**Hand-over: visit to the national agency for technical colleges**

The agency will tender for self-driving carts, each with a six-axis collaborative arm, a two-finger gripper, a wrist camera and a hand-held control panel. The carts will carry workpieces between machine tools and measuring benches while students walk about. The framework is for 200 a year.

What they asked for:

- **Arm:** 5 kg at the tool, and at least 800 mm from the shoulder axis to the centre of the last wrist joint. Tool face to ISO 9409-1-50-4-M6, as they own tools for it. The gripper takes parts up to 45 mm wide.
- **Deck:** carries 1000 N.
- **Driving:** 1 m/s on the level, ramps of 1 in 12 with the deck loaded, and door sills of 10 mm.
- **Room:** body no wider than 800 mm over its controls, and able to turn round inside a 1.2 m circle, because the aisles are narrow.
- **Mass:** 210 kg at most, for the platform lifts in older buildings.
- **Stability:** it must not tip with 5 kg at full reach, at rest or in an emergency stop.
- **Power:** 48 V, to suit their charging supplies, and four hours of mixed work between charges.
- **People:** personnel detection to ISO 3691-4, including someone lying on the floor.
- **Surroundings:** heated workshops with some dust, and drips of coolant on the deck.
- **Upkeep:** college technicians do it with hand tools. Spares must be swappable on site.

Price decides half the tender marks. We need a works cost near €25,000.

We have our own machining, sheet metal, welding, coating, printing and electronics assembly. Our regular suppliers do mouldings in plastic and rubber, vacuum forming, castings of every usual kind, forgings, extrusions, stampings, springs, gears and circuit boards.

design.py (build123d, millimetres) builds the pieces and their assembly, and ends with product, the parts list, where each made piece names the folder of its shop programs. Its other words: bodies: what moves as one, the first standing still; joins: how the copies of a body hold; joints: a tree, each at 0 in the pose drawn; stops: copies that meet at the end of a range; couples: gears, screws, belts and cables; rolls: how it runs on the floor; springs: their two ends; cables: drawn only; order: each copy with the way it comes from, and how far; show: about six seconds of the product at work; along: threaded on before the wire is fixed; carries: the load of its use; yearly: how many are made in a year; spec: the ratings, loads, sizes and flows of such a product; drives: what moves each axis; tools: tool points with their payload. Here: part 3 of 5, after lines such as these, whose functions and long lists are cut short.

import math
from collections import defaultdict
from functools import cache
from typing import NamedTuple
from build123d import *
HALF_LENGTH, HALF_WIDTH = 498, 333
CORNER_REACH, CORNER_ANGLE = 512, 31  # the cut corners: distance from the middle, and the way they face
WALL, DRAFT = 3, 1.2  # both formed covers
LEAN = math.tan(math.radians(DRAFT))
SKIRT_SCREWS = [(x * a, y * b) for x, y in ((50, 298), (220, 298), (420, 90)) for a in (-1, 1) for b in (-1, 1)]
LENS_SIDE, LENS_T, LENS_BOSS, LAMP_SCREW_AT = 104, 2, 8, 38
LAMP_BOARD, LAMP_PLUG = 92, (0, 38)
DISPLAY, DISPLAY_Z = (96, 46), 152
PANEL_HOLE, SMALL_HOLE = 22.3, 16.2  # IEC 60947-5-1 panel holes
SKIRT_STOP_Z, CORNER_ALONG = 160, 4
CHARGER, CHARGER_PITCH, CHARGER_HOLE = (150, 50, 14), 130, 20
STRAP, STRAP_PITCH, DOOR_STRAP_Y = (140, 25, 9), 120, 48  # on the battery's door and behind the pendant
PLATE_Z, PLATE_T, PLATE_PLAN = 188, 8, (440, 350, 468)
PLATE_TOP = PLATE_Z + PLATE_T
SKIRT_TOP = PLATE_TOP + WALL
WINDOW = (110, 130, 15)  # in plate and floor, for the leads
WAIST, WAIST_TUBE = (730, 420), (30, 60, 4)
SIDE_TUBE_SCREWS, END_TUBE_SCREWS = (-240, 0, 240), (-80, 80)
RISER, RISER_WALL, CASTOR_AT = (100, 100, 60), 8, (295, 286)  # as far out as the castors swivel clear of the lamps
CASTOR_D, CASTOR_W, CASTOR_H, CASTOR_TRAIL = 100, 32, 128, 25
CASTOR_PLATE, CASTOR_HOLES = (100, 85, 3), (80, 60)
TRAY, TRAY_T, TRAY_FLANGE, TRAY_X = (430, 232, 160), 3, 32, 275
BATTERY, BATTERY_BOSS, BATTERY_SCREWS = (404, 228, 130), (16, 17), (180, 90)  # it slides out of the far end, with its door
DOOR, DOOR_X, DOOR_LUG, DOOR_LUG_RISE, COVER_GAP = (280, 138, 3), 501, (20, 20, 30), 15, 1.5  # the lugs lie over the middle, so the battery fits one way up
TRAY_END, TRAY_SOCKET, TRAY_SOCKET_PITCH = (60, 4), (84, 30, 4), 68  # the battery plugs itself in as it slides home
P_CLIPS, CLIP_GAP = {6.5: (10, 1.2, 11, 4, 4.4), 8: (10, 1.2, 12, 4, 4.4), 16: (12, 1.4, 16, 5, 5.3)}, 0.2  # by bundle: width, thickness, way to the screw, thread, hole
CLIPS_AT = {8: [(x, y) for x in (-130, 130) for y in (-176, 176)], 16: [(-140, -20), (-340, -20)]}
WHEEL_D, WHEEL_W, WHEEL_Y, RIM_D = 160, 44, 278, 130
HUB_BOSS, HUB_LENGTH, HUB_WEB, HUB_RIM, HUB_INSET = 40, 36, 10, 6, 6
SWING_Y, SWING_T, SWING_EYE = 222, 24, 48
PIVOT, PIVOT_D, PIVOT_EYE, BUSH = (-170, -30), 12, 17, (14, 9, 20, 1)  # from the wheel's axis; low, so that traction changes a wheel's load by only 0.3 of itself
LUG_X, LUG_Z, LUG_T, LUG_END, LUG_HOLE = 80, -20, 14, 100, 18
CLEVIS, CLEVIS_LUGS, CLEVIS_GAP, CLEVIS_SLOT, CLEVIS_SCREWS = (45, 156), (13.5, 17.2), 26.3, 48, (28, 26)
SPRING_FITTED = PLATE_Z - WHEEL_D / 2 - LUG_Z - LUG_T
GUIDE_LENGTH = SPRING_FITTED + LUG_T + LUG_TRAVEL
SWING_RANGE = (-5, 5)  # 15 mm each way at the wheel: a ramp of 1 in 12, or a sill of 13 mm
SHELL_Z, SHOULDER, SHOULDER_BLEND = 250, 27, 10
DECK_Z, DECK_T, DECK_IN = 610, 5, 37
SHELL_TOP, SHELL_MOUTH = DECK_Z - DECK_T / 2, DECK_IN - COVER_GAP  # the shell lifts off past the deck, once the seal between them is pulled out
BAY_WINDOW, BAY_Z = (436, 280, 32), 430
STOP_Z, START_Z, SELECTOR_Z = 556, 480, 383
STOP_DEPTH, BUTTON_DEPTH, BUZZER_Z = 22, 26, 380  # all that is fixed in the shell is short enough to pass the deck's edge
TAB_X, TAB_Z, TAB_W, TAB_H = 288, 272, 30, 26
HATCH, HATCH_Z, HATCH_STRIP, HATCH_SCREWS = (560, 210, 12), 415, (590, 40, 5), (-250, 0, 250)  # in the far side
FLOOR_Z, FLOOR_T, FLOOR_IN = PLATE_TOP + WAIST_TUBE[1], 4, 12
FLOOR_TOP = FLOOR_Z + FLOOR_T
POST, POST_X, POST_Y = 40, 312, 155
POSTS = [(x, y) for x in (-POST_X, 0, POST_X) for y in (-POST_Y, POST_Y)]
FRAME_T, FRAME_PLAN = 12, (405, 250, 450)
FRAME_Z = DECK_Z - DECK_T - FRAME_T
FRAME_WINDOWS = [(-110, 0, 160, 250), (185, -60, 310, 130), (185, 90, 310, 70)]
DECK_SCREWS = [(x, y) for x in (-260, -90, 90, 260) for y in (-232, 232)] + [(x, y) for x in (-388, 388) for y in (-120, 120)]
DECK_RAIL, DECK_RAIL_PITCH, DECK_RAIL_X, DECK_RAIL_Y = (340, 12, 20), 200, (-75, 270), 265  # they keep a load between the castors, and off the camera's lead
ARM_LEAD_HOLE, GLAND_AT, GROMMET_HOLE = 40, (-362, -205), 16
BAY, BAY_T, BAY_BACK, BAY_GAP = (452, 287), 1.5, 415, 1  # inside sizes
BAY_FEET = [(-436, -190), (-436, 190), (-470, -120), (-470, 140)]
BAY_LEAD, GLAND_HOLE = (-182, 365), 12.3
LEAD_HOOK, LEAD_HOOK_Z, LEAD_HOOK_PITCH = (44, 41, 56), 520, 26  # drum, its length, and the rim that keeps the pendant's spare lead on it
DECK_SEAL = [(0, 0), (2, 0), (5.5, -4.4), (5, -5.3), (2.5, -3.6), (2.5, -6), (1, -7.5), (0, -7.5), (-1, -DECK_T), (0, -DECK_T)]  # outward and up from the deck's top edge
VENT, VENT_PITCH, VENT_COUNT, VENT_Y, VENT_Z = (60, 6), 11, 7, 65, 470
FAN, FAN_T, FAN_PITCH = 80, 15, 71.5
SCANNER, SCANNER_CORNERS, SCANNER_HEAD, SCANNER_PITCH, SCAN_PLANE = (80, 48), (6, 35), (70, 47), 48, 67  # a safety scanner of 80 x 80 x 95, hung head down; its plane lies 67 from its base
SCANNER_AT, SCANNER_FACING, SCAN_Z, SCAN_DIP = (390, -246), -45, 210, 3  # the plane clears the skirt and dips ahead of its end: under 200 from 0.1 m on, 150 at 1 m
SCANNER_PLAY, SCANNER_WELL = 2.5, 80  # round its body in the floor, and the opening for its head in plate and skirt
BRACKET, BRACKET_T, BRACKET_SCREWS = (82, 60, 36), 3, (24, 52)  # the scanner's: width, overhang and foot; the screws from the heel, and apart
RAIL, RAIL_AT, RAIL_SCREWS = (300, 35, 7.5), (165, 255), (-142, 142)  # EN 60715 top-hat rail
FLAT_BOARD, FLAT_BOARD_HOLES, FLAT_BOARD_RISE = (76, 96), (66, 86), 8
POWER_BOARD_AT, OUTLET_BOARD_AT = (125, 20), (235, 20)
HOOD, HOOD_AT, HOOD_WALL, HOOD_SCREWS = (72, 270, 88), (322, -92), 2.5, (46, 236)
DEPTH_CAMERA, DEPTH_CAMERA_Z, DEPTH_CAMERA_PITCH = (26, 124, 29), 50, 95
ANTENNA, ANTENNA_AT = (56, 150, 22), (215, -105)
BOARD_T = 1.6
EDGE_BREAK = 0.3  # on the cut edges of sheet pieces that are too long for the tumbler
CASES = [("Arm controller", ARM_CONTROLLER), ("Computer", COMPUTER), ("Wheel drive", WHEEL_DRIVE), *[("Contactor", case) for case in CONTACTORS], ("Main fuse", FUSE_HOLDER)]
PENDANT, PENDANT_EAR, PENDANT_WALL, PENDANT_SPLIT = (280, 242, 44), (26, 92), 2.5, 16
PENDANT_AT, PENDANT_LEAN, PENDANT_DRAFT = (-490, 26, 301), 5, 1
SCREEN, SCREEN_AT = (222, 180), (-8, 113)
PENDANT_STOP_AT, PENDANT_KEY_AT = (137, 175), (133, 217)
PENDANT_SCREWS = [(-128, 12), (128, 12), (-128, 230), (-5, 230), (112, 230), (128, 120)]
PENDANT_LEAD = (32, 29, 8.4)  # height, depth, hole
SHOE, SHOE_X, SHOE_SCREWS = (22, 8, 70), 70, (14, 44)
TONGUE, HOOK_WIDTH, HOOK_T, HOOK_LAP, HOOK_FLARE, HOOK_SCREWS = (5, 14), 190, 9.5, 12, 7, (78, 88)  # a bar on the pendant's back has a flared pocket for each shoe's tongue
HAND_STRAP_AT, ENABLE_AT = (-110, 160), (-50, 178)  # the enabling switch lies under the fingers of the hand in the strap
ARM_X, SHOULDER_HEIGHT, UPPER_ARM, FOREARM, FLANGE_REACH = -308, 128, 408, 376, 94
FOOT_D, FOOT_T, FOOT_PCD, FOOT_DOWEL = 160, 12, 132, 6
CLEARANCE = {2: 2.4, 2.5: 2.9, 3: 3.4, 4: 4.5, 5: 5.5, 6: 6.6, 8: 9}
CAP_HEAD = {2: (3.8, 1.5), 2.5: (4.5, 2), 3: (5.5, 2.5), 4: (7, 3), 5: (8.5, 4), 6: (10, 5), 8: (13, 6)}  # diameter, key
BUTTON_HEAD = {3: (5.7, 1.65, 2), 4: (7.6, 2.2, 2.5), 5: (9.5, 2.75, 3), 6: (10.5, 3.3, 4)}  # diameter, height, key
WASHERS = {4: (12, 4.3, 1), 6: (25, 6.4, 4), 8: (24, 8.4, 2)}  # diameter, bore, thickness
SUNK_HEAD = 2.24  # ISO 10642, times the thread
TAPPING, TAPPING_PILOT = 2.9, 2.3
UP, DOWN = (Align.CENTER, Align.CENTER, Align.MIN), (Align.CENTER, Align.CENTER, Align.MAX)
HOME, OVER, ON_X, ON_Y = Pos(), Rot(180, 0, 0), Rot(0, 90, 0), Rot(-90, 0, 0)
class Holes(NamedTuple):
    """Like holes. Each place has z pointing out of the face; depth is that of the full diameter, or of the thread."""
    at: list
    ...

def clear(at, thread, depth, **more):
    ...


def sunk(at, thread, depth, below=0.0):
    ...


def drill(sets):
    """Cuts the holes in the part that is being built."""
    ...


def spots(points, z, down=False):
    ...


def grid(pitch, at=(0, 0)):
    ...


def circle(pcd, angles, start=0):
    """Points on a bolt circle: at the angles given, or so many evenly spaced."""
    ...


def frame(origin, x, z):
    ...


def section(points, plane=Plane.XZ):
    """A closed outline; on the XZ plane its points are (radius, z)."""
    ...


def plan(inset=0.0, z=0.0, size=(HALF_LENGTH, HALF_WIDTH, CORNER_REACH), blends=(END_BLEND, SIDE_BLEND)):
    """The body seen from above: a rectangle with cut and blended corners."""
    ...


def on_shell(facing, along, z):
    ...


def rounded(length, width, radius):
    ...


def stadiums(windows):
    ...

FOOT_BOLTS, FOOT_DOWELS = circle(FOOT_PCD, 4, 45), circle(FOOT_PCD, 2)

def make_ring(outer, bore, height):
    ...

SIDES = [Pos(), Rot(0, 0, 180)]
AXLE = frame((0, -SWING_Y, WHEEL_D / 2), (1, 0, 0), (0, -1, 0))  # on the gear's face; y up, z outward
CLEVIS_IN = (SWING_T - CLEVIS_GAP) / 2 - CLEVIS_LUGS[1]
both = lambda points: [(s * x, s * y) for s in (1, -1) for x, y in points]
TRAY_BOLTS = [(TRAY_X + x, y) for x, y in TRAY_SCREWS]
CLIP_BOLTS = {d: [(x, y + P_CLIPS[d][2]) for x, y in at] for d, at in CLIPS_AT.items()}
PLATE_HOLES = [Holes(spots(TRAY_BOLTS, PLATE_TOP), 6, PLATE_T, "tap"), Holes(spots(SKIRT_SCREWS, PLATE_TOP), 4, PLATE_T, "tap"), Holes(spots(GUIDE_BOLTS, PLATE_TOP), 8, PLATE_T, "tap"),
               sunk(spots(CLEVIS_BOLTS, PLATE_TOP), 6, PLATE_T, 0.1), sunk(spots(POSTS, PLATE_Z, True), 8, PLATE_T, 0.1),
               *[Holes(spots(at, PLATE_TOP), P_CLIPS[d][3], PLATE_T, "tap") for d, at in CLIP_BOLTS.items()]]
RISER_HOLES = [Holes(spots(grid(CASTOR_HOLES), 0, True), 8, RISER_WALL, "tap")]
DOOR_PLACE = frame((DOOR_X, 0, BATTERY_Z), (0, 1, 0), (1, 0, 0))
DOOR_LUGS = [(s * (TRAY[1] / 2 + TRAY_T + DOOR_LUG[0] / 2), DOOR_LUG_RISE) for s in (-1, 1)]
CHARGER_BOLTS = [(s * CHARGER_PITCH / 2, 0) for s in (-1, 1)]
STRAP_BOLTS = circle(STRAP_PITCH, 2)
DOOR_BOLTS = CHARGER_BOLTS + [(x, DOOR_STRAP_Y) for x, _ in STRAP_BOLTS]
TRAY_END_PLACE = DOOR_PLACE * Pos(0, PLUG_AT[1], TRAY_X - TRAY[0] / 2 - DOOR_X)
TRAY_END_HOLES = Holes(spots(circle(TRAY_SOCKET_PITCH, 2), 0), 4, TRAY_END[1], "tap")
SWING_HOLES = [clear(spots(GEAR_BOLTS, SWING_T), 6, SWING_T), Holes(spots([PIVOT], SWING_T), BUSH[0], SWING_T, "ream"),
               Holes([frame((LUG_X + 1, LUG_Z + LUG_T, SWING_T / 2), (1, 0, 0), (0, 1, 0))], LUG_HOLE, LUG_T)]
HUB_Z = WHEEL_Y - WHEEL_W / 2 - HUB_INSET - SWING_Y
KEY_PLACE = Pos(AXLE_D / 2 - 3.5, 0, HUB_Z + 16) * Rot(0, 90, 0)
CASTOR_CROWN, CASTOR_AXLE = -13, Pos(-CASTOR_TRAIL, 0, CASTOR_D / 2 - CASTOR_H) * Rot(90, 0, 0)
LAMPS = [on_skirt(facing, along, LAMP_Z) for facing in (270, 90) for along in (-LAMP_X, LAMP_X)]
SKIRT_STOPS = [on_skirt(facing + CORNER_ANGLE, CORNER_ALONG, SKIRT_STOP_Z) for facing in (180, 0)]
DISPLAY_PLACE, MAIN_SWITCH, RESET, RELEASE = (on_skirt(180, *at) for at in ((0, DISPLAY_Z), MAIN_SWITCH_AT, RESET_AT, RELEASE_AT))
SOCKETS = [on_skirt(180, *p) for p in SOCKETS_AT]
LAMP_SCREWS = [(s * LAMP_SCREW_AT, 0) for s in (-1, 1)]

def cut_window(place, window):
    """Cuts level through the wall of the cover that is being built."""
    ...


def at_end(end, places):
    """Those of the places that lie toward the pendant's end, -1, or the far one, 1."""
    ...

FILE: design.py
def flat_board(size, holes):
    with BuildPart() as part:
        with BuildSketch():
            RectangleRounded(*size, 4)
            with Locations(*holes):
                Circle(1.6, mode=Mode.SUBTRACT)
        extrude(amount=BOARD_T)
    return part.part


@cache
def make_lamp_board():
    return flat_board((LAMP_BOARD, LAMP_BOARD), LAMP_SCREWS)


def make_power_board():
    return flat_board(FLAT_BOARD, grid(FLAT_BOARD_HOLES))


def make_outlet_board():
    return flat_board(FLAT_BOARD, grid(FLAT_BOARD_HOLES))


# ================================================================ cabinet
SHELL_STOPS = [on_shell(facing, 0, STOP_Z) for facing in (270, 90)]
START, SELECTOR = (on_shell(180 + CORNER_ANGLE, CORNER_ALONG, z) for z in (START_Z, SELECTOR_Z))
BUZZER = on_shell(0, 0, BUZZER_Z)
SHELL_BOLTS = [on_shell(facing, along, TAB_Z) for facing in (270, 90) for along in (-TAB_X, TAB_X)]
VENTS = [on_shell(0, s * VENT_Y, VENT_Z) for s in (-1, 1)]
FAN_BOLTS = [VENTS[0] * p for p in spots(grid((FAN_PITCH, FAN_PITCH)), 0)]
SHELL_HOLES = [Holes([*SHELL_STOPS, START, SELECTOR, BUZZER], PANEL_HOLE, WALL + 1), clear(SHELL_BOLTS + FAN_BOLTS, 4, WALL + 1)]
BAY_PLACE, HATCH_PLACE = frame((-HALF_LENGTH, 0, BAY_Z), (0, -1, 0), (-1, 0, 0)), on_shell(90, 0, HATCH_Z)


def vent_slots():
    with BuildSketch() as s:
        with GridLocations(0, VENT_PITCH, 1, VENT_COUNT - 1):
            SlotOverall(*VENT)
    return s.sketch


@cache
def shell_body(wall=0.0, below=0.0):
    """The shell's outside, or with wall the room in it; below carries it on under the rim."""
    with BuildPart() as part:
        extrude(plan(wall - below * LEAN, SHELL_Z - below), SHELL_TOP - wall - SHELL_Z + below, taper=DRAFT)
        chamfer(part.edges().group_by(Axis.Z)[-1], SHOULDER - wall * (1 - math.tan(math.radians(22.5))))
        fillet([e for e in part.edges() if e.bounding_box().size.Z < 0.01 and e.center().Z > BAY_Z], SHOULDER_BLEND - wall)
    return part.part


def make_shell():
    with BuildPart() as part:
        add(shell_body())
        add(shell_body(WALL, 1), mode=Mode.SUBTRACT)
        extrude(plan(SHELL_MOUTH, SHELL_TOP), 2 * WALL, both=True, mode=Mode.SUBTRACT)
        cut_window(HATCH_PLACE, rounded(*HATCH))
        extrude(BAY_PLACE * rounded(*BAY_WINDOW), 70, both=True, mode=Mode.SUBTRACT)
        for place in VENTS:
            cut_window(place, vent_slots())
        drill(SHELL_HOLES)
    return part.part


HATCH_LAP = HATCH_STRIP[1] / 4  # from the opening's edge to the screws

HATCH_HOLES = [sunk(spots([(x, s * (HATCH[1] / 2 - HATCH_LAP)) for x in HATCH_SCREWS for s in (-1, 1)], WALL), 4, WALL)]
HATCH_STRIP_HOLES = [Holes(spots([(x, -HATCH_LAP) for x in HATCH_SCREWS], 0), 4, HATCH_STRIP[2], "tap")]


def hatch_outline():
    return rounded(HATCH[0] - 2 * COVER_GAP, HATCH[1] - 2 * COVER_GAP, HATCH[2] - COVER_GAP)


def make_hatch():
    with BuildPart() as part:
        extrude(hatch_outline(), WALL)
        chamfer(part.edges().filter_by(Plane.XY), EDGE_BREAK)
        drill(HATCH_HOLES)
    return part.part


@cache
def make_hatch_strip():
    with BuildPart() as part:
        Box(*HATCH_STRIP, align=DOWN)
        drill(HATCH_STRIP_HOLES)
    return part.part


def bent_leg(t, length):
    """The section of a square bend with an inner radius of t, and its leg: the flat runs in along x, under y = t, and the leg rises to y = length."""
    with BuildSketch() as s:
        with BuildLine():
            RadiusArc((-2 * t, 0), (0, 2 * t), -2 * t)
            Polyline((0, 2 * t), (0, length), (-t, length), (-t, 2 * t))
            RadiusArc((-t, 2 * t), (-2 * t, t), t)
            Line((-2 * t, t), (-2 * t, 0))
        make_face()
    return s.sketch


TAB_Y = HALF_WIDTH - WALL - (FLOOR_Z + TAB_H - SHELL_Z) * LEAN - 0.1  # outer face of the floor's tabs
TABS = [frame((x, s * TAB_Y, FLOOR_Z), (0, s, 0), (s, 0, 0)) for s in (-1, 1) for x in (-TAB_X, TAB_X)]
WAIST_BOLTS = both([(x, (WAIST[1] - WAIST_TUBE[0]) / 2) for x in SIDE_TUBE_SCREWS] + [((WAIST[0] - WAIST_TUBE[0]) / 2, y) for y in END_TUBE_SCREWS])
# A scanner's bracket has z = 0 on the scanner's base. Its heel stands on the floor, and the bend there gives the dip
SCANNER_SEAT, SCANNER_TURN = Pos(*SCANNER_AT, SCAN_Z) * Rot(0, SCAN_DIP, 0) * Pos(0, 0, SCAN_PLANE), Rot(0, 0, SCANNER_FACING)
BRACKET_DROP = ((SCANNER_SEAT * Pos(-BRACKET[1], 0)).position.Z - FLOOR_TOP) / math.cos(math.radians(SCAN_DIP))
BRACKET_HEEL = Pos(-BRACKET[1], 0, -BRACKET_DROP) * Rot(0, -SCAN_DIP, 0)
SCANNER_THREADS = Holes(spots(grid((SCANNER_PITCH, SCANNER_PITCH)), 0), 5, 8)
BRACKET_HOLES = [clear([SCANNER_TURN * p * Pos(0, 0, BRACKET_T) for p in SCANNER_THREADS.at], 5, BRACKET_T),
                 clear([BRACKET_HEEL * Pos(-BRACKET_SCREWS[0], s * BRACKET_SCREWS[1] / 2, BRACKET_T) for s in (-1, 1)], 5, BRACKET_T)]
BRACKET_BOLTS = both([tuple((SCANNER_SEAT * p).position)[:2] for p in BRACKET_HOLES[1].at])
RAIL_BOLTS, CASE_BOLTS = [(RAIL_AT[0] + x, RAIL_AT[1]) for x in RAIL_SCREWS], [tuple((c.place * Pos(*foot)).position)[:2] for _, c in CASES for foot in c.feet]
BOARD_BOLTS = grid(FLAT_BOARD_HOLES, POWER_BOARD_AT) + grid(FLAT_BOARD_HOLES, OUTLET_BOARD_AT)
FLOOR_HOLES = [Holes(spots(CASE_BOLTS + RAIL_BOLTS + BAY_FEET, FLOOR_TOP), 4, FLOOR_T, "tap"), Holes(spots(BOARD_BOLTS, FLOOR_TOP), 3, FLOOR_T, "tap"),
               Holes(spots(BRACKET_BOLTS, FLOOR_TOP), 5, FLOOR_T, "tap"), Holes([p * Pos(0, 0, -WALL) for p in SHELL_BOLTS], 4, FLOOR_T + 1, "tap")]


def scanner_outline(grow=0.0, ahead=0.0):
    """It faces +x; ahead carries the outline on that way."""
    with BuildSketch() as s:
        with Locations((ahead / 2, 0)):
            Rectangle(SCANNER[0] + 2 * grow + ahead, SCANNER[0] + 2 * grow)
        for end, radius in zip((0, -1), SCANNER_CORNERS):
            fillet(s.vertices().group_by(Axis.X)[end], radius + grow)
    return s.sketch


def bracket_blank(length):
    with BuildSketch() as s:
        Circle(BRACKET[0] / 2)
        Rectangle(length, BRACKET[0], align=(Align.MAX, Align.CENTER))
    return s.sketch


@cache
def make_scanner_bracket():
    (width, overhang, foot), t = BRACKET, BRACKET_T
    on_foot = lambda back, up: tuple((BRACKET_HEEL * Pos(-back, 0, up)).position)[::2]
    bends = {(-overhang, 0): t, on_foot(0, 0): 2 * t, on_foot(t * math.tan(math.radians(45 - SCAN_DIP / 2)), t): t, (-overhang - t, t): 2 * t}
    knee, heel, instep, back = bends
    with BuildPart() as part:
        with BuildSketch(Plane.XZ) as s:
            Polygon((width, t), back, instep, on_foot(foot, t), on_foot(foot, 0), heel, knee, (width, 0), align=None)
            for corner, radius in bends.items():
                fillet(s.vertices().sort_by_distance(corner)[0], radius)
        extrude(amount=width, both=True)
        extrude(bracket_blank(2 * overhang), width, both=True, mode=Mode.INTERSECT)
        drill(BRACKET_HOLES)
    return part.part


def floor_blank():
    """The flat of the floor, up to where its tabs begin to bend."""
    notch = scanner_outline(SCANNER_PLAY, SCANNER[0])
    with BuildSketch() as s:
        add(plan(FLOOR_IN))
        with GridLocations(2 * TAB_X, 0, 2, 1):
            Rectangle(TAB_W, 2 * (TAB_Y - 2 * FLOOR_T))
        with Locations(*POSTS):
            Rectangle(POST + 1, POST + 1, mode=Mode.SUBTRACT)
        with Locations(*[side * Pos(SCANNER_AT[0] + (FLOOR_Z - SCAN_Z) * math.tan(math.radians(SCAN_DIP)), SCANNER_AT[1]) * SCANNER_TURN for side in SIDES]):
            add(notch, mode=Mode.SUBTRACT)
        with Locations(*WAIST_BOLTS):
            Circle(CLEARANCE[5] / 2, mode=Mode.SUBTRACT)
        add(rounded(*WINDOW), mode=Mode.SUBTRACT)
    return s.sketch


def make_cabinet_floor():
    with BuildPart() as part:
        extrude(Pos(0, 0, FLOOR_Z) * floor_blank(), FLOOR_T)
        for tab in TABS:
            extrude(tab * bent_leg(FLOOR_T, TAB_H), TAB_W / 2, both=True)
        drill(FLOOR_HOLES)
    return part.part


POST_LENGTH = FRAME_Z - PLATE_TOP
POST_SLOT = [(20, -18), (20, -4), (16, -4), (16, -10), (13.5, -10), (8, -4.5), (8, 4.5), (13.5, 10), (16, 10), (16, 4), (20, 4), (20, 18)]  # one side of a slot 8 profile
POST_OUTLINE = [(x * c - y * s, x * s + y * c) for c, s in ((1, 0), (0, 1), (-1, 0), (0, -1)) for x, y in POST_SLOT]
POST_HOLES = [Holes([Pos(0, 0, POST_LENGTH), OVER], 8, 21, "tap", True)]


@cache
def make_post():
    with BuildPart() as part:
        extrude(section(POST_OUTLINE, Plane.XY), POST_LENGTH)
        drill(POST_HOLES)
    return part.part


at_arm = lambda points: [(ARM_X + x, y) for x, y in points]
HOOD_BOLTS = grid(HOOD_SCREWS, HOOD_AT)
FRAME_HOLES = [sunk(spots(POSTS, FRAME_T), 8, FRAME_T, 0.2), Holes(spots(DECK_SCREWS, FRAME_T), 5, FRAME_T, "tap"), Holes(spots(at_arm(FOOT_BOLTS), FRAME_T), 8, FRAME_T, "tap"),
               Holes(spots(at_arm(FOOT_DOWELS), FRAME_T), FOOT_DOWEL - 0.02, FRAME_T, "ream")]
DECK_RAILS = [Pos(sum(DECK_RAIL_X) / 2, s * DECK_RAIL_Y, 0) for s in (-1, 1)] + [Pos(x, 0, 0) * Rot(0, 0, 90) for x in DECK_RAIL_X]
DECK_RAIL_BOLTS = [tuple((p * Pos(s * DECK_RAIL_PITCH / 2, 0, 0)).position)[:2] for p in DECK_RAILS for s in (-1, 1)]
DECK_RAIL_HOLES = [Holes(spots([(s * DECK_RAIL_PITCH / 2, 0) for s in (-1, 1)], 0, True), 6, 13, "tap", True)]
DECK_HOLES = [sunk(spots(DECK_SCREWS, DECK_T), 5, DECK_T), Holes(spots([GLAND_AT, ANTENNA_AT], DECK_T), 12, DECK_T, "tap"), clear(spots(HOOD_BOLTS, DECK_T), 3, DECK_T),
              clear(spots(DECK_RAIL_BOLTS, DECK_T), 6, DECK_T)]


def frame_blank():
    with BuildSketch() as s:
        add(plan(size=FRAME_PLAN, blends=(20, 20)))
        add(stadiums(FRAME_WINDOWS), mode=Mode.SUBTRACT)
        with Locations((ARM_X, 0)):
            Circle(ARM_LEAD_HOLE / 2, mode=Mode.SUBTRACT)
        with Locations(GLAND_AT, *HOOD_BOLTS):
            Circle(7, mode=Mode.SUBTRACT)
    return s.sketch


def make_top_frame():
    with BuildPart() as part:
        extrude(frame_blank(), FRAME_T)
        drill(FRAME_HOLES)
    return part.part


def deck_blank():
    with BuildSketch() as s:
        add(plan(DECK_IN))
        for points, d in (([(ARM_X, 0)], ARM_LEAD_HOLE), (at_arm(FOOT_BOLTS), CLEARANCE[8]), (at_arm(FOOT_DOWELS), FOOT_DOWEL + 1), ([HOOD_AT], GROMMET_HOLE)):
            with Locations(*points):
                Circle(d / 2, mode=Mode.SUBTRACT)
    return s.sketch


def make_deck():
    with BuildPart() as part:
        extrude(deck_blank(), DECK_T)
        drill(DECK_HOLES)
    return part.part


@cache
def make_deck_rail():
    with BuildPart() as part:
        extrude(rounded(*DECK_RAIL[:2], 4), DECK_RAIL[2])
        chamfer(part.edges().group_by(Axis.Z)[-1], 1)
        drill(DECK_RAIL_HOLES)
    return part.part


def make_deck_seal():
    """Pushed into the slot round the deck, and drawn free: its stem is squeezed from 2.5 to 1.5, its barb catches under the deck, and its lip sheds onto the shell's shoulder."""
    with BuildPart() as part:
        sweep(section(DECK_SEAL, Plane((HALF_LENGTH - DECK_IN, 0, 0), (1, 0, 0), (0, -1, 0))), plan(DECK_IN).wire())
    return part.part


BAY_LOW, BAY_HIGH = BAY_Z - BAY[1] / 2, BAY_Z + BAY[1] / 2
SHOES = [Pos(PENDANT_AT[0], PENDANT_AT[1] + s * SHOE_X, BAY_LOW) for s in (-1, 1)]
SHOE_BOLTS = [(p.position.X + x, p.position.Y) for p in SHOES for x in SHOE_SCREWS]
BAY_GLAND, LEAD_HOOK_PLACE = (frame((-BAY_BACK, BAY_LEAD[0], z), (0, 1, 0), (-1, 0, 0)) for z in (BAY_LEAD[1], LEAD_HOOK_Z))
LEAD_HOOK_BOLTS = circle(LEAD_HOOK_PITCH, 2, 90)
BAY_HOLES = [clear(spots(BAY_FEET, BAY_LOW), 5, BAY_T), clear(spots(SHOE_BOLTS, BAY_LOW), 3, BAY_T), Holes([BAY_GLAND], GLAND_HOLE, BAY_T),
             clear([LEAD_HOOK_PLACE * p for p in spots(LEAD_HOOK_BOLTS, -BAY_T, True)], 3, BAY_T)]


def bay_inset(z):
    return WALL + BAY_GAP + (z + BAY_T - SHELL_Z) * LEAN


def bay_shelf(z):
    """The flat of the bay's floor or roof, beyond its bend: the front edge follows the shell."""
    with BuildSketch() as s:
        add(plan(bay_inset(z)))
        with Locations((-BAY_BACK - BAY_T, 0)):
            Rectangle(100, BAY[0] - 4 * BAY_T, align=(Align.MAX, Align.CENTER), mode=Mode.INTERSECT)
    return s.sketch


BAY_CHEEK = (CORNER_REACH - bay_inset(BAY_HIGH) - (BAY[0] / 2 + BAY_T) * math.sin(math.radians(CORNER_ANGLE))) / math.cos(math.radians(CORNER_ANGLE)) - BAY_BACK + BAY_T


def make_pendant_bay():
    t, (width, height) = BAY_T, BAY
    back = frame((t - BAY_BACK, 0, BAY_Z), (0, -1, 0), (-1, 0, 0))
    with BuildPart() as part:
        with BuildSketch(Plane(back)):
            Rectangle(width - 2 * t, height - 4 * t)
            Rectangle(width - 4 * t, height - 2 * t)
        extrude(amount=t)
        for angle, reach, span, leg in ((0, width, height, BAY_CHEEK), (180, width, height, BAY_CHEEK), (90, height, width, 3 * t), (270, height, width, 3 * t)):
            extrude(back * Rot(0, 0, angle) * Pos(reach / 2 + t, 0, 0) * Rot(90, 0, 0) * bent_leg(t, leg), span / 2 - 2 * t, both=True)
        for z in (BAY_LOW - t, BAY_HIGH):
            extrude(Pos(0, 0, z) * bay_shelf(z), t)
        drill(BAY_HOLES)
    return part.part


def make_lead_hook():
    """z = 0 lies on the bay's back."""
    (drum, length, rim), wall, root = LEAD_HOOK, 2.5, 10
    with BuildPart() as part:
        revolve(section([(0, 0), (drum / 2, 0), (drum / 2, length), (rim / 2, length + 1), (rim / 2, length + wall), (drum / 2 - wall, length + wall), (drum / 2 - wall, root), (0, root)]), Axis.Z)
        drill([Holes(spots(LEAD_HOOK_BOLTS, 0, True), TAPPING_PILOT, root)])
    return part.part


# The pendant has z = 0 on its front, y = 0 at its lower edge.
PENDANT_PLACE = Pos(*PENDANT_AT) * Rot(0, PENDANT_LEAN, 0) * frame((0, 0, 0), (0, -1, 0), (-1, 0, 0))
PENDANT_SLOPE = math.tan(math.radians(PENDANT_DRAFT))
PENDANT_GLAND = frame((PENDANT[0] / 2 - (PENDANT_LEAD[1] - PENDANT_SPLIT) * PENDANT_SLOPE, PENDANT_LEAD[0], -PENDANT_LEAD[1]), (0, 1, 0), (1, 0, -PENDANT_SLOPE))
PENDANT_LEAD_HOLE = Holes([PENDANT_GLAND], PENDANT_LEAD[2], PENDANT_WALL + 1)
PENDANT_BOSS = PENDANT_SPLIT + 3  # depth of the seat of the back's screws


@cache
def make_pendant_shoe():
    width, lip, back = SHOE
    floor, c, s = PENDANT_AT[2] - BAY_LOW, math.cos(math.radians(PENDANT_LEAN)), math.sin(math.radians(PENDANT_LEAN))
    lean = lambda depth, up: (depth * c + up * s, floor - depth * s + up * c)
    t = PENDANT[2]
    with BuildPart() as part:
        extrude(section([(-3, 0), (t + 20, 0), lean(t + TONGUE[0], back - TONGUE[1]), lean(t + TONGUE[0], back - 2), lean(t + TONGUE[0] - 1.5, back), lean(t, back), lean(t, (t - PENDANT_SPLIT) * PENDANT_SLOPE), lean(PENDANT_SPLIT, 0),
                         lean(-0.4, PENDANT_SPLIT * PENDANT_SLOPE), lean(-0.4, lip), (-3, floor + lip)]), width / 2, both=True)
        drill([Holes(spots([(x, 0) for x in SHOE_SCREWS], 0, True), TAPPING_PILOT, 10)])
    return part.part


HOOK = Pos(0, 0, -PENDANT[2])
HAND_STRAP, ENABLE = HOOK * Pos(*HAND_STRAP_AT) * OVER * Rot(0, 0, 90), HOOK * Pos(*ENABLE_AT) * OVER
HOOK_BOLTS = [(s * SHOE_X, y) for s in (-1, 1) for y in HOOK_SCREWS]
PENDANT_BACK_HOLES = [clear(spots(HOOK_BOLTS, -PENDANT[2], True), 3, PENDANT_WALL), clear([HAND_STRAP * p for p in spots(STRAP_BOLTS, 0)], 4, PENDANT_WALL), Holes([ENABLE], SMALL_HOLE, PENDANT_WALL)]


def make_pendant_hook():
    """z = 0 lies on the pendant's back. Hung aside, the bar stands on the tongues and the pendant doesn't go down."""
    root, tip, top, gap, half = SHOE[2] + 2, SHOE[2] - HOOK_LAP, HOOK_SCREWS[1] + 6, TONGUE[0] + 0.5, SHOE[0] / 2 + 0.5
    with BuildPart() as pocket:
        extrude(section([(root, 0), (root, -gap), (tip + 2, -gap), (tip, -gap - 1.5), (tip, 0)], Plane.YZ), SHOE[0], both=True)
        side = [(half + HOOK_FLARE, tip), (half, tip + HOOK_FLARE), (half, root)]
        extrude(section(side + [(-x, y) for x, y in side[::-1]], Plane.XY), HOOK_T, both=True, mode=Mode.INTERSECT)
    with BuildPart() as part:
        with Locations((0, tip, 0)):
            Box(HOOK_WIDTH, top - tip, HOOK_T, align=(Align.CENTER, Align.MIN, Align.MAX))
        with GridLocations(2 * SHOE_X, 0, 2, 1):
            add(pocket.part, mode=Mode.SUBTRACT)
        drill([Holes(spots(HOOK_BOLTS, 0), TAPPING_PILOT, 8)])
    return part.part


def pendant_outline(inset=0.0, z=0.0):
    (width, height, _), (ear, ear_height) = PENDANT, PENDANT_EAR
    x, top, neck = width / 2 - inset, height - inset, height - ear_height + inset
    with BuildSketch(Plane.XY.offset(z)) as s:
        Polygon((-x, inset), (x, inset), (x, neck), (x + ear, neck), (x + ear, top), (-x, top), align=None)
        inner = [v for v in s.vertices() if abs(v.X - x) + abs(v.Y - neck) < 0.01]
        fillet([v for v in s.vertices() if v not in inner], 15 - inset)
        fillet([v for v in s.vertices() if abs(v.X - x) + abs(v.Y - neck) < 0.01], 8 + inset)
    return s.sketch


def pendant_half(depth, wall=0.0):
    """The outside of the front or, with a negative depth, of the back; with wall the room in it."""
    side = math.copysign(1, depth)
    with BuildPart() as part:
        extrude(pendant_outline(wall, -PENDANT_SPLIT), abs(depth) - wall, dir=(0, 0, side), taper=PENDANT_DRAFT)
        fillet(part.edges().group_by(Axis.Z)[-1 if side > 0 else 0], 4 - wall)
    return part.part


def make_pendant_front():
    w = PENDANT_WALL
    with BuildPart() as part:
        add(pendant_half(PENDANT_SPLIT))
        add(pendant_half(PENDANT_SPLIT, w), mode=Mode.SUBTRACT)
        with Locations(*spots(PENDANT_SCREWS, -w)):
            Cone(2.9, 3.1, PENDANT_SPLIT - w, align=DOWN)
            Cone(TAPPING_PILOT / 2 + 0.07, TAPPING_PILOT / 2 - 0.07, PENDANT_SPLIT - w, align=DOWN, mode=Mode.SUBTRACT)
        extrude(Pos(*SCREEN_AT) * rounded(*SCREEN, 2), -w, mode=Mode.SUBTRACT)
        drill([Holes(spots([PENDANT_STOP_AT, PENDANT_KEY_AT], 0), SMALL_HOLE, w)])
    return part.part


def pendant_wells():
    with BuildPart() as part:
        with Locations(*spots(PENDANT_SCREWS, -PENDANT_BOSS)):
            Cone(3.6, 3.2, PENDANT[2] - PENDANT_BOSS, align=DOWN)
            Cylinder(CLEARANCE[3] / 2, PENDANT_BOSS - PENDANT_SPLIT, align=UP)
    return part.part


def pendant_back_moulding():
    w, depth = PENDANT_WALL, PENDANT[2] - PENDANT_SPLIT
    with BuildPart() as part:
        add(pendant_half(-depth))
        add(pendant_half(-depth, w), mode=Mode.SUBTRACT)
        with Locations(*spots(PENDANT_SCREWS, -PENDANT_SPLIT)):
            Cone(5.4, 5, depth - w, align=DOWN)
        add(pendant_wells(), mode=Mode.SUBTRACT)
    return part.part


def make_pendant_back():
    with BuildPart() as part:
        add(pendant_back_moulding())
        drill([PENDANT_LEAD_HOLE, *PENDANT_BACK_HOLES])
    return part.part


def make_touch_panel():
    with BuildPart() as part:
        Box(SCREEN[0] + 10, SCREEN[1] + 12, 9, align=DOWN)
        extrude(rounded(SCREEN[0] - 1, SCREEN[1] - 1, 2), PENDANT_WALL - 0.8)
        with Locations((0, 0, -9)):  # its processor board
            Box(150, 100, 14, align=DOWN)
    return part.part


DEPTH_CAMERA_X = HOOD[0] / 2 - HOOD_WALL
DEPTH_CAMERA_BOLTS = [frame((DEPTH_CAMERA_X + HOOD_WALL, s * DEPTH_CAMERA_PITCH / 2, DEPTH_CAMERA_Z), (0, 1, 0), (1, 0, 0)) for s in (-1, 1)]
DEPTH_CAMERA_THREADS = Holes([frame((0, s * DEPTH_CAMERA_PITCH / 2, 0), (0, 1, 0), (1, 0, 0)) for s in (-1, 1)], 3, 7)


def hood_body(wall=0.0):
    length, width, height = HOOD[0] / 2 - wall, HOOD[1] / 2 - wall, HOOD[2] - wall
    with BuildPart() as part:
        extrude(section([(-length, 0), (length, 0), (length, height), (16 - length, height)]), width, both=True)
        fillet([e for e in part.edges() if e.center().Z > 1], 8 - wall)
    return part.part


def make_camera_hood():
    with BuildPart() as part:
        add(hood_body())
        add(hood_body(HOOD_WALL), mode=Mode.SUBTRACT)
        for x, y in grid(HOOD_SCREWS):  # screw lugs, tied to the end walls
            with Locations((x, y + math.copysign(5, y), 0)):
                Box(8, 20, 12, align=UP)
        extrude(frame((DEPTH_CAMERA_X, 0, DEPTH_CAMERA_Z), (0, 1, 0), (1, 0, 0)) * rounded(80, 20, 6), HOOD_WALL, mode=Mode.SUBTRACT)  # window
        drill([Holes(spots(grid(HOOD_SCREWS), 0, True), TAPPING_PILOT, 10), clear(DEPTH_CAMERA_BOLTS, 3, HOOD_WALL)])
    return part.part


def make_depth_camera():
    with BuildPart() as part:
        extrude(Plane.YZ * rounded(*DEPTH_CAMERA[1:], 10), -DEPTH_CAMERA[0])
        drill([DEPTH_CAMERA_THREADS, Holes([frame((0, y, 0), (0, 1, 0), (1, 0, 0)) for y in (-30, 0, 30)], 12, 1.5)])
    return part.part


def make_antenna():
    with BuildPart() as part:
        with BuildSketch():
            SlotOverall(ANTENNA[1], ANTENNA[0], rotation=90)
        extrude(amount=ANTENNA[2])
        fillet(part.edges().group_by(Axis.Z)[-1], 14)
        Cylinder(6, 12, align=DOWN)
    return part.part


# ================================================================ panel fittings and cabinet units; z = 0 is the panel's front
def barrel(d, depth):
    return [(d / 2, 0), (d / 2, -14), (d / 2 - 1.5, -14), (d / 2 - 1.5, -depth), (0, -depth)]


@cache
def make_stop_button(d, head, rise, depth):
    with BuildPart() as part:
        revolve(section([(0, rise), (head / 2, rise), (head / 2, 0.5 * rise), (0.4 * d, 0.5 * rise), (0.4 * d, 0.3 * rise), (d / 2 + 3.5, 0.3 * rise), (d / 2 + 3.5, 0), *barrel(d, depth)]), Axis.Z)
        fillet(part.edges().filter_by(GeomType.CIRCLE).sort_by(Axis.Z)[-1], 0.25 * rise)
    return part.part


@cache
def make_push_button(d, bezel, rise, depth):
    with BuildPart() as part:
        revolve(section([(0, rise), (bezel / 2 - 4, rise), (bezel / 2 - 3.5, rise - 1.5), (bezel / 2 - 1, rise - 1.5), (bezel / 2, rise - 2.5), (bezel / 2, 0), *barrel(d, depth)]), Axis.Z)
    return part.part


@cache
def make_selector(d, bezel, depth):
    with BuildPart() as part:
        revolve(section([(0, 9), (bezel / 2 - 2, 9), (bezel / 2, 7), (bezel / 2, 0), *barrel(d, depth)]), Axis.Z)
        extrude(rounded(7, bezel - 5, 2), 22)
    return part.part


def make_buzzer():
    with BuildPart() as part:
        revolve(section([(0, 1), (3, 1), (3, 5), (13, 5), (15, 3), (15, 0), *barrel(22, BUTTON_DEPTH)]), Axis.Z)
    return part.part


@cache
def make_panel_socket():
    with BuildPart() as part:
        revolve(section([(0, 1), (6, 1), (6, 7), (8, 7), (8, 3), (10.5, 3), (10.5, 0), *barrel(16, 24)]), Axis.Z)
    return part.part


@cache
def make_nut(thread, flats, height):
    with BuildPart() as part:
        with BuildSketch():
            RegularPolygon(flats / 2, 6, major_radius=False)
            Circle(thread / 2, mode=Mode.SUBTRACT)
        extrude(amount=height)
    return part.part


def make_grommet(hole, wall):
    r = hole / 2
    with BuildPart() as part:
        revolve(section([(r - 4, 2), (r + 2, 2), (r + 3, 0), (r, 0), (r, -wall), (r + 1, -wall), (r - 1, -wall - 2), (r - 4, -wall - 2)]), Axis.Z)
    return part.part


def make_window_grommet(wall):
    ring = lambda grow, z: Pos(0, 0, z) * rounded(WINDOW[0] + 2 * grow, WINDOW[1] + 2 * grow, WINDOW[2] + grow)
    with BuildPart() as part:
        extrude(ring(3, 0), 2)
        extrude(ring(0, 0), -wall)
        loft([ring(1, -wall), ring(-1, -wall - 2)])
        extrude(ring(-4, 2), -wall - 4, mode=Mode.SUBTRACT)
    return part.part


@cache
def make_p_clip(d):
    """z = 0 is the face that it is screwed to; the bundle runs along y, and the screw is at +x."""
    width, t, reach, thread, hole = P_CLIPS[d]
    r, bend, end = (d + t) / 2, 1 + t / 2, reach + thread + 1
    middle, upper = r + t / 2, 1.5 * t + CLIP_GAP
    fall = math.degrees(math.asin((middle - upper - bend) / (r + bend)))
    knee = (r + bend) * math.cos(math.radians(fall))
    with BuildPart() as part:
        with BuildLine(Plane.XZ) as path:
            Line((end, t / 2), (0, t / 2))
            CenterArc((0, middle), r, -90, -270 - fall)
            CenterArc((knee, upper + bend), bend, 180 - fall, 90 + fall)
            Line((knee, upper), (end, upper))
        with BuildSketch(Plane((end, 0, t / 2), (0, 1, 0), (-1, 0, 0))):
            Rectangle(width, t)
        sweep(path=path.line)
        with Locations((reach, 0)):
            Cylinder(hole / 2, 10, mode=Mode.SUBTRACT)
        fillet(part.edges().filter_by(Axis.Z).group_by(Axis.X)[-1], 0.4 * width)
    return part.part


def make_display():
    with BuildPart() as part:
        extrude(rounded(DISPLAY[0] + 8, DISPLAY[1] + 8, 3), 2.5)
        extrude(rounded(DISPLAY[0] - 0.4, DISPLAY[1] - 0.4, 3.5), -26)
        with Locations((0, 0, 2.5)):
            Box(DISPLAY[0] - 12, DISPLAY[1] - 10, 1, mode=Mode.SUBTRACT)
        catch = DISPLAY[1] / 2 + 0.6  # a spring catch on each long side
        extrude(section([(catch, -WALL - 0.1), (catch - 1, -10), (1 - catch, -10), (-catch, -WALL - 0.1)], Plane.YZ), 8, both=True)
    return part.part


CHARGER_THREADS = Holes(spots(CHARGER_BOLTS, 0, True), 4, 9)


def make_charger():
    with BuildPart() as part:
        extrude(rounded(*CHARGER[:2], 6), CHARGER[2] - 2)
        with GridLocations(70, 0, 2, 1):
            Box(55, 34, CHARGER[2], align=UP)
        drill([CHARGER_THREADS])
    return part.part


def make_fan():
    with BuildPart() as part:
        with BuildSketch():
            RectangleRounded(FAN, FAN, 4)
            Circle(FAN / 2 - 2, mode=Mode.SUBTRACT)
            Circle(17)
            with Locations(*grid((FAN_PITCH, FAN_PITCH))):
                Circle(2.15, mode=Mode.SUBTRACT)
            with PolarLocations(28, 7):
                Rectangle(24, 2.5, rotation=20)
        extrude(amount=-FAN_T)
    return part.part


GUARD_T = 1.6


def make_fan_guard():
    with BuildPart() as part:
        with BuildSketch():
            for r in (38, 30, 22, 14):
                Circle(r + GUARD_T / 2)
                Circle(r - GUARD_T / 2, mode=Mode.SUBTRACT)
            for angle in (-45, 45):
                Rectangle(FAN_PITCH * math.sqrt(2), GUARD_T, rotation=angle)
            with Locations(*grid((FAN_PITCH, FAN_PITCH))):
                Circle(4)
                Circle(CLEARANCE[4] / 2, mode=Mode.SUBTRACT)
        extrude(amount=-GUARD_T)
    return part.part


@cache
def make_scanner():
    r, neck, end = SCANNER_HEAD[0] / 2, -SCANNER[1], -SCANNER[1] - SCANNER_HEAD[1]
    with BuildPart() as part:
        extrude(scanner_outline(), neck)
        revolve(section([(0, neck), (r - 6, neck), (r - 1, end + 10), (r, end + 10), (r, end + 2), (r - 2, end), (0, end)]), Axis.Z)  # conical window, and its lid
        drill([SCANNER_THREADS])
    return part.part


def make_rail():
    length, width, height = RAIL
    half = [(13.5, 0), (13.5, height - 1), (width / 2, height - 1), (width / 2, height), (12.5, height), (12.5, 1)]
    with BuildPart() as part:
        extrude(section(half + [(-y, z) for y, z in half[::-1]], Plane.YZ), length / 2, both=True)
        drill([clear(spots([(x, 0) for x in RAIL_SCREWS], 1), 4, 1)])
    return part.part


def terminals(width):
    return [(x, y) for y in (-28, 28, -36, 36) for x in ((-12, -6, 0, 6, 12) if width > 40 else (-6, 0, 6))]


@cache
def make_rail_unit(width, height):
    """Hooks round both lips of the rail; z = 0 is the rail's face."""
    lip = RAIL[1] / 2
    half = [(lip, 0), (lip, -1), (lip - 2, -1), (lip - 2, -4), (40, -4), (40, height - 22), (24, height - 22), (24, height)]
    with BuildPart() as part:
        extrude(section(half + [(-y, z) for y, z in half[::-1]], Plane.YZ), width / 2, both=True)
        with Locations(*spots(terminals(width), height - 22)):
            Cylinder(1.8, 8, mode=Mode.SUBTRACT)
    return part.part


# ================================================================ fasteners
def key_socket(key, top, depth):
    with Locations((0, 0, top - depth)):
        add(make_hexagon(key, depth), mode=Mode.SUBTRACT)


@cache
def make_hexagon(flats, height):
    with BuildPart() as part:
        with BuildSketch():
            RegularPolygon(flats / 2, 6, major_radius=False)
        extrude(amount=height)
    return part.part


def shank(d, length):
    return [(d / 2, d / 10 - length), (0.4 * d, -length), (0, -length)]


@cache
def make_cap_screw(d, length):
    head, key = CAP_HEAD[d]
    with BuildPart() as part:
        revolve(section([(0, d), (head / 2 - d / 10, d), (head / 2, 0.9 * d), (head / 2, 0), (d / 2, 0), *shank(d, length)]), Axis.Z)
        key_socket(key, d, 0.55 * d)
    return part.part


@cache
def make_button_screw(d, length):
    head, height, key = BUTTON_HEAD[d]
    with BuildPart() as part:
        revolve(section([(0, height), (0.7 * key, height), (0.4 * head, 0.6 * height), (head / 2, 0.15 * height), (head / 2, 0), (d / 2, 0), *shank(d, length)]), Axis.Z)
        key_socket(key, height, 0.6 * height)
    return part.part


@cache
def make_sunk_screw(d, length):
    with BuildPart() as part:
        revolve(section([(0, 0), (SUNK_HEAD * d / 2, 0), (d / 2, (1 - SUNK_HEAD) * d / 2), *shank(d, length)]), Axis.Z)
        key_socket(round(1.25 * d) / 2, 0, 0.44 * d)
    return part.part


@cache
def make_tapping_screw(length):
    with BuildPart() as part:
        revolve(section([(0, 2.4), (1.8, 2.4), (2.75, 1.4), (2.75, 0), (TAPPING / 2, 0), (TAPPING / 2, 2.3 - length), (0.3, -length), (0, -length)]), Axis.Z)
        with Locations((0, 0, 2.4)):
            Box(3, 0.7, 2.6, mode=Mode.SUBTRACT)
            Box(0.7, 3, 2.6, mode=Mode.SUBTRACT)
    return part.part


def make_washer(d):
    return make_ring(*WASHERS[d])


def standoff_thread(d, length):
    return Holes(spots([(0, 0)], length), d, min(2.4 * d, length - 1.5))


@cache
def make_standoff(d, length):
    with BuildPart() as part:
        add(make_hexagon({3: 5.5, 4: 7}[d], length))
        Cylinder(d / 2, 2 * d, align=DOWN)
        drill([standoff_thread(d, length)])
    return part.part


@cache
def make_dowel(d, length):
    with BuildPart() as part:
        Cylinder(d / 2, length, align=UP)
        chamfer(part.edges().filter_by(GeomType.CIRCLE), d / 10)
    return part.part


# ================================================================ putting it together
places, bodies = defaultdict(list), defaultdict(list, chassis=[])
joins, joints, stops, couples, drives, springs, order = [], [], [], [], [], [], []
WORLD = Rot(0, 0, 90)  # the body is laid out along x, and stands with its pendant toward -y


def xyz(place, point=(0, 0, 0), world=WORLD):
    return [round(v, 3) for v in (world * place * Pos(*point)).position]


def way(place, direction=(0, 0, 1)):
    return [round(v, 6) for v in (WORLD * place * Pos(*direction)).position - (WORLD * place).position]


def put(piece, at, body="chassis", join=()):
    """Places copies of a piece on a body, and gives their names. join: what each is joined to, and how."""
    names = []
    for place in at if isinstance(at, list) else [at]:
        places[piece].append(WORLD * place)
        names.append(f"{piece}-{len(places[piece])}")
    bodies[body] += names
    joins.extend([name, other, join[1]] for name in names if join for other in join[0])
    return names


def first(copies):
    return [{"put": copies}]


def come(copies, place, travel):
    """The step in which copies come in along the z of place: from above it, or with a negative travel from below."""
    return [{"put": copies, "from": way(place, (0, 0, math.copysign(1, travel))), "travel": abs(travel)}]


def fit(piece, at, travel, body="chassis", join=()):
    """Places copies, and gives a step for each way that they come from."""
    ways = defaultdict(list)
    for place in at if isinstance(at, list) else [at]:
        ways[tuple(way(place))].append(place)
    return [step for same in ways.values() for step in come(put(piece, same, body, join), same[0], travel)]


def last(piece):
    return [f"{piece}-{len(places[piece])}"]


def screw(kind, d, length, at, body="chassis", place=HOME, lift=0.0, travel=0):
    """Screws in the holes at; lift raises their seat over the face. All machine screws have a locking patch, and those of the gears are of grade 12.9."""
    name = f"Tapping screw {d}x{length}" if kind == "Tapping" else f"{kind} screw M{d}x{length}"
    return fit(name, [place * p * Pos(0, 0, lift) for p in at], travel or length + 15, body)


def aside(name, steps):
    order.append({"group": name, "steps": steps})
    return ["@" + name]


def hinge(name, on, moves, place, span=None, **more):
    joints.append({"name": name, "type": "hinge", "on": on, "moves": moves, "at": xyz(place), "axis": way(place), **({"range": list(span)} if span else {}), **more})


def panel_part(piece, at, thread=22, wall=WALL):
    """A switch or socket from the front, and its nut from behind."""
    at = at if isinstance(at, list) else [at]
    return fit(piece, at, 60) + fit(f"Panel nut M{thread}", [p * Pos(0, 0, -wall) * OVER for p in at], 50)

# ---------------------------------------------------------------- chassis
def fit_drive(side, name, hand):
    """The left drive, with hand -1, is the mirror image of the right: both arms are hung toward the pendant's end."""
    axle, swing, wheel = side * AXLE, name + " swing", name + " wheel"
    blank, pivot, hub = Pos(0, (1 - hand) * (SWING_Y + SWING_T / 2), 0) * AXLE, axle * Pos(hand * PIVOT[0], PIVOT[1]), axle * Pos(0, 0, HUB_Z)
    arm, motor, shaft = put("Swing arm", blank, swing), put("Wheel motor", axle, swing), put("Wheel motor shaft", axle, wheel)
    boss = put("Wheel hub", hub, wheel)
    rim = aside(wheel, first(boss) + fit("Tyre", hub * Pos(0, 0, HUB_INSET), 60, wheel, (boss, "glue")))
    unit = aside(name + " drive", first(arm) + fit("Pivot bush", [pivot * Pos(0, 0, SWING_T), pivot * OVER], 20, swing, (arm, "press")) + come(motor + shaft, axle, -80)
                 + screw("Cap", 6, 35, SWING_HOLES[0].at, swing, axle) + fit("Wheel key", axle * KEY_PLACE, 60, wheel) + come(rim, axle, 60)
                 + fit("Large washer M6", hub * Pos(0, 0, HUB_LENGTH), 30, wheel) + screw("Cap", 6, 16, [hub], wheel, lift=HUB_LENGTH + WASHERS[6][2])
                 + come(put("Clevis", pivot * Pos(0, 0, CLEVIS_IN)), HOME, 60) + fit("Pivot screw", pivot * Pos(0, 0, CLEVIS_IN + CLEVIS_LUGS[1]), 70))
    top = Pos(LUG_X, -hand * (SWING_Y + SWING_T / 2), PLATE_Z)
    guide, spring = put("Spring guide", top * Pos(0, 0, -GUIDE_LENGTH)), put("Wheel spring", top * Pos(0, 0, -SPRING_FITTED))
    under = top * OVER * Pos(0, 0, GUIDE_LENGTH)
    steps = come(guide, HOME, -160) + come(spring, HOME, -160) + come(unit, HOME, -170) + fit("Large washer M8", under, 90) + screw("Cap", 8, 160, [under], lift=WASHERS[8][2], travel=200)
    hinge(swing, "chassis", swing, blank * Pos(*PIVOT), SWING_RANGE)
    hinge(wheel, swing, wheel, side * Pos(0, -WHEEL_Y, WHEEL_D / 2) * side * ON_Y)
    stops.extend({"joint": swing, "at": at, "between": arm + other} for at, other in zip(SWING_RANGE, (last("Large washer M8"), guide)))
    springs.append({"copy": spring[0], "from": ["chassis", xyz(top)], "to": [swing, xyz(top, (0, 0, -SPRING_FITTED))]})
    drives.append({"joint": wheel, "by": motor + shaft, "rated": 24, "peak": 60, "speed": 900, "brake": True})
    return steps


def fit_castor(at, name):
    top = Pos(*at, CASTOR_H)
    unit = put("Castor plate", top * ACROSS) + put("Castor fork", top, name + " fork") + put("Castor wheel", top * CASTOR_AXLE, name + " wheel")
    hinge(name + " swivel", "chassis", name + " fork", top)
    hinge(name + " wheel", name + " fork", name + " wheel", top * CASTOR_AXLE * OVER)
    return come(unit, HOME, -140) + screw("Cap", 8, 12, RISER_HOLES[0].at, place=top * ACROSS, lift=CASTOR_PLATE[2], travel=130)


CASTORS, ACROSS = grid([2 * v for v in CASTOR_AT]), Rot(0, 0, 90)
plate = put("Chassis plate", HOME)
order += first(plate)
order += fit("Side tube", [side * Pos(0, (WAIST[1] - WAIST_TUBE[0]) / 2, PLATE_TOP) for side in SIDES], 70, join=(plate, "weld"))
order += fit("End tube", [side * Pos((WAIST[0] - WAIST_TUBE[0]) / 2, 0, PLATE_TOP) * Rot(0, 0, 90) for side in SIDES], 70, join=(plate, "weld"))
order += fit("Castor riser", [p * ACROSS for p in spots(CASTORS, CASTOR_H)], -70, join=(plate, "weld"))
order += fit("Post", spots(POSTS, PLATE_TOP), 70) + screw("Countersunk", 8, 25, PLATE_HOLES[4].at, lift=-0.1)
for number, at in enumerate(CASTORS, 1):
    order += fit_castor(at, f"castor {number}")
for side, name, hand in zip(SIDES, ("right", "left"), (1, -1)):
    order += fit_drive(side, name, hand)
order += screw("Countersunk", 6, 20, PLATE_HOLES[3].at, lift=-0.1)
tray = put("Battery tray", Pos(TRAY_X, 0, PLATE_Z - TRAY[2]))
tray = aside("battery tray", first(tray) + fit("Door lug", [DOOR_PLACE * p for p in spots(DOOR_LUGS, 0)], 40, join=(tray, "weld")) + fit("Tray end", TRAY_END_PLACE, -20, join=(tray, "weld"))
             + fit("Battery socket", TRAY_END_PLACE, 30) + screw("Cap", 4, 8, TRAY_END_HOLES.at, place=TRAY_END_PLACE, lift=TRAY_SOCKET[2]))
order += come(tray, HOME, -200) + screw("Cap", 6, 10, spots(TRAY_BOLTS, PLATE_Z - TRAY_T, True), travel=190) + fit("Plate grommet", Pos(0, 0, PLATE_TOP), 20)
for d in CLIPS_AT:
    _, t, _, thread, _ = P_CLIPS[d]
    order += fit(f"P-clip {d}", [p * Rot(0, 0, -90) for p in spots(CLIPS_AT[d], PLATE_Z, True)], 30) + screw("Button", thread, 2 * thread, spots(CLIP_BOLTS[d], PLATE_Z - 2 * t - CLIP_GAP, True))

# ---------------------------------------------------------------- skirt and battery
for end, name in ((-1, "Near skirt"), (1, "Far skirt")):
    skirt = put(name, HOME)
    steps = first(skirt) + panel_part("Stop button", at_end(end, SKIRT_STOPS))
    for lamp in at_end(end, LAMPS):
        back = lamp * Pos(0, 0, -WALL - LENS_T - LENS_BOSS - BOARD_T)
        steps += fit("Lamp lens", lamp * Pos(0, 0, -WALL), -30, join=(skirt, "glue")) + fit("Lamp board", back, -30) + screw("Tapping", TAPPING, 9.5, spots(LAMP_SCREWS, 0, True), place=back)
    if end < 0:
        steps += panel_part("Main switch", MAIN_SWITCH) + panel_part("Reset button", RESET, 16) + panel_part("Release button", RELEASE, 16)
        steps += panel_part("Service socket", SOCKETS, 16) + fit("Battery display", DISPLAY_PLACE, 40, join=(skirt, "snap"))
    order += come(aside(name.lower(), steps), ON_X, 520 * end)
order += fit("Large washer M4", spots(SKIRT_SCREWS, SKIRT_TOP), 20) + screw("Button", 4, 12, spots(SKIRT_SCREWS, SKIRT_TOP), lift=WASHERS[4][2])
steps = first(put("Battery door", DOOR_PLACE)) + fit("Charging contacts", DOOR_PLACE * Pos(0, 0, DOOR[2]), 30) + fit("Strap handle", DOOR_PLACE * Pos(0, DOOR_STRAP_Y, DOOR[2]), 30)
steps += screw("Button", 4, 8, spots(DOOR_BOLTS, 0, True), place=DOOR_PLACE)
steps += fit("Battery", DOOR_PLACE, -30) + screw("Button", 6, 12, spots(grid(BATTERY_SCREWS), DOOR[2]), place=DOOR_PLACE)
order += come(aside("battery on its door", steps), DOOR_PLACE, 460) + screw("Button", 6, 12, spots(DOOR_LUGS, DOOR[2]), place=DOOR_PLACE)

# ---------------------------------------------------------------- cabinet
FLOOR = Pos(0, 0, FLOOR_TOP)
RAIL_UNITS = {"Control fuse": (-120, 18, 70), "Converter 24 V": (-78, 60, 90), "Converter 12 V": (-25, 40, 90), "Safety relay": (21, 45, 100), "Precharge relay": (58, 22.5, 90),
              "Signal module": (84, 22.5, 90), "Network switch": (116, 36, 80)}  # place, width and height
order += fit("Cabinet floor", HOME, 350) + fit("Large washer M4", spots(WAIST_BOLTS, FLOOR_TOP), 20) + screw("Button", 4, 10, spots(WAIST_BOLTS, FLOOR_TOP), lift=WASHERS[4][2]) + fit("Floor grommet", FLOOR, 20)
for side, name in zip(SIDES, ("far scanner", "near scanner")):
    seat = side * SCANNER_SEAT
    steps = first(put("Laser scanner", seat * SCANNER_TURN)) + fit("Scanner bracket", seat, 30) + screw("Button", 5, 10, BRACKET_HOLES[0].at, place=seat)
    order += come(aside(name, steps), seat, 100) + screw("Button", 5, 10, BRACKET_HOLES[1].at, place=seat)
for piece, case in CASES:
    order += fit(piece, case.place, 150) + screw("Button", 4, 6, spots(case.feet, 2), place=case.place)
order += fit(f"Standoff M3x{FLAT_BOARD_RISE}", spots(BOARD_BOLTS, FLOOR_TOP), 30)
order += fit("Power board", FLOOR * Pos(*POWER_BOARD_AT, FLAT_BOARD_RISE), 80) + fit("Outlet board", FLOOR * Pos(*OUTLET_BOARD_AT, FLAT_BOARD_RISE), 80)
order += screw("Button", 3, 6, spots(BOARD_BOLTS, FLOOR_TOP + FLAT_BOARD_RISE + BOARD_T))
order += fit("Mounting rail", FLOOR * Pos(*RAIL_AT), 30) + screw("Button", 4, 6, spots(RAIL_BOLTS, FLOOR_TOP + 1))
for piece, (x, _, _) in RAIL_UNITS.items():  # each snaps on from above by a sprung foot; drawn rigid, and slid on from the end
    order += come(put(piece, FLOOR * Pos(*RAIL_AT) * Pos(x, 0, RAIL[2]), join=(last("Mounting rail"), "clamp")), ON_X, 190 - x)
steps = first(put("Pendant bay", HOME)) + panel_part("Bay gland", BAY_GLAND, 12, BAY_T) + fit("Lead hook", LEAD_HOOK_PLACE, 50) + screw("Tapping", TAPPING, 9.5, BAY_HOLES[3].at)
bay = aside("pendant bay", steps + come(shoes := put("Pendant shoe", SHOES), ON_X, -90) + screw("Tapping", TAPPING, 9.5, spots(SHOE_BOLTS, BAY_LOW - BAY_T, True)))
order += fit("Standoff M4x25", spots(BAY_FEET, FLOOR_TOP), 30) + come(bay, HOME, 330) + screw("Button", 4, 8, spots(BAY_FEET, BAY_LOW))
top_frame = put("Top frame", Pos(0, 0, FRAME_Z))
order += come(top_frame, HOME, 30) + screw("Countersunk", 8, 30, spots(POSTS, FRAME_Z + FRAME_T), lift=-0.2)
order += fit("Dowel 6x24", spots(at_arm(FOOT_DOWELS), DECK_Z + FOOT_T - 24), 30, join=(top_frame, "press"))
shell = put("Shell", HOME)
steps = first(shell) + fit("Hatch strip", [HATCH_PLACE * side * Pos(0, HATCH[1] / 2, -WALL) for side in SIDES], -30, join=(shell, "glue"))  # elastic MS polymer bond, 0.5 thick on spacer beads; drawn touching
steps += panel_part("Stop button", SHELL_STOPS) + panel_part("Start button", START) + panel_part("Mode selector", SELECTOR) + panel_part("Buzzer", BUZZER)
steps += fit("Fan", VENTS[0] * Pos(0, 0, -WALL), -40) + screw("Button", 4, 25, FAN_BOLTS) + fit("Fan guard", VENTS[0] * Pos(0, 0, -WALL - FAN_T), -20)
steps += fit("Nut M4", [p * Pos(0, 0, -WALL - FAN_T - GUARD_T) * OVER for p in FAN_BOLTS], 20)
order += come(aside("shell", steps), HOME, 400) + screw("Button", 4, 8, SHELL_BOLTS)
HOOD_PLACE, GLAND_PLACE = Pos(*HOOD_AT, DECK_Z), Pos(*GLAND_AT, DECK_Z)
DEPTH_CAMERA_PLACE = HOOD_PLACE * Pos(DEPTH_CAMERA_X, 0, DEPTH_CAMERA_Z)
hood = aside("hood", first(put("Camera hood", HOOD_PLACE)) + fit("Depth camera", DEPTH_CAMERA_PLACE, -80) + screw("Button", 3, 8, DEPTH_CAMERA_BOLTS, place=HOOD_PLACE))
deck = aside("deck", first(put("Deck", Pos(0, 0, DECK_Z - DECK_T))) + fit("Antenna", Pos(*ANTENNA_AT, DECK_Z), 30) + fit("Deck gland", GLAND_PLACE, 30)
             + fit("Deck rail", [Pos(0, 0, DECK_Z) * p for p in DECK_RAILS], 30) + screw("Cap", 6, 16, spots(DECK_RAIL_BOLTS, DECK_Z - DECK_T, True))
             + fit("Deck grommet", HOOD_PLACE, 15) + come(hood, HOME, 30) + screw("Tapping", TAPPING, 13, spots(HOOD_BOLTS, DECK_Z - DECK_T, True)))
order += come(deck, HOME, 40) + screw("Countersunk", 5, 16, spots(DECK_SCREWS, DECK_Z)) + fit("Foot grommet", Pos(ARM_X, 0, DECK_Z), 30) + fit("Deck seal", Pos(0, 0, DECK_Z), 15)
order += fit("Hatch", HATCH_PLACE * Pos(0, 0, -WALL), 30) + screw("Countersunk", 4, 10, HATCH_HOLES[0].at, place=HATCH_PLACE * Pos(0, 0, -WALL))

# ---------------------------------------------------------------- the arm's frames
FOOT = Pos(ARM_X, 0, DECK_Z)
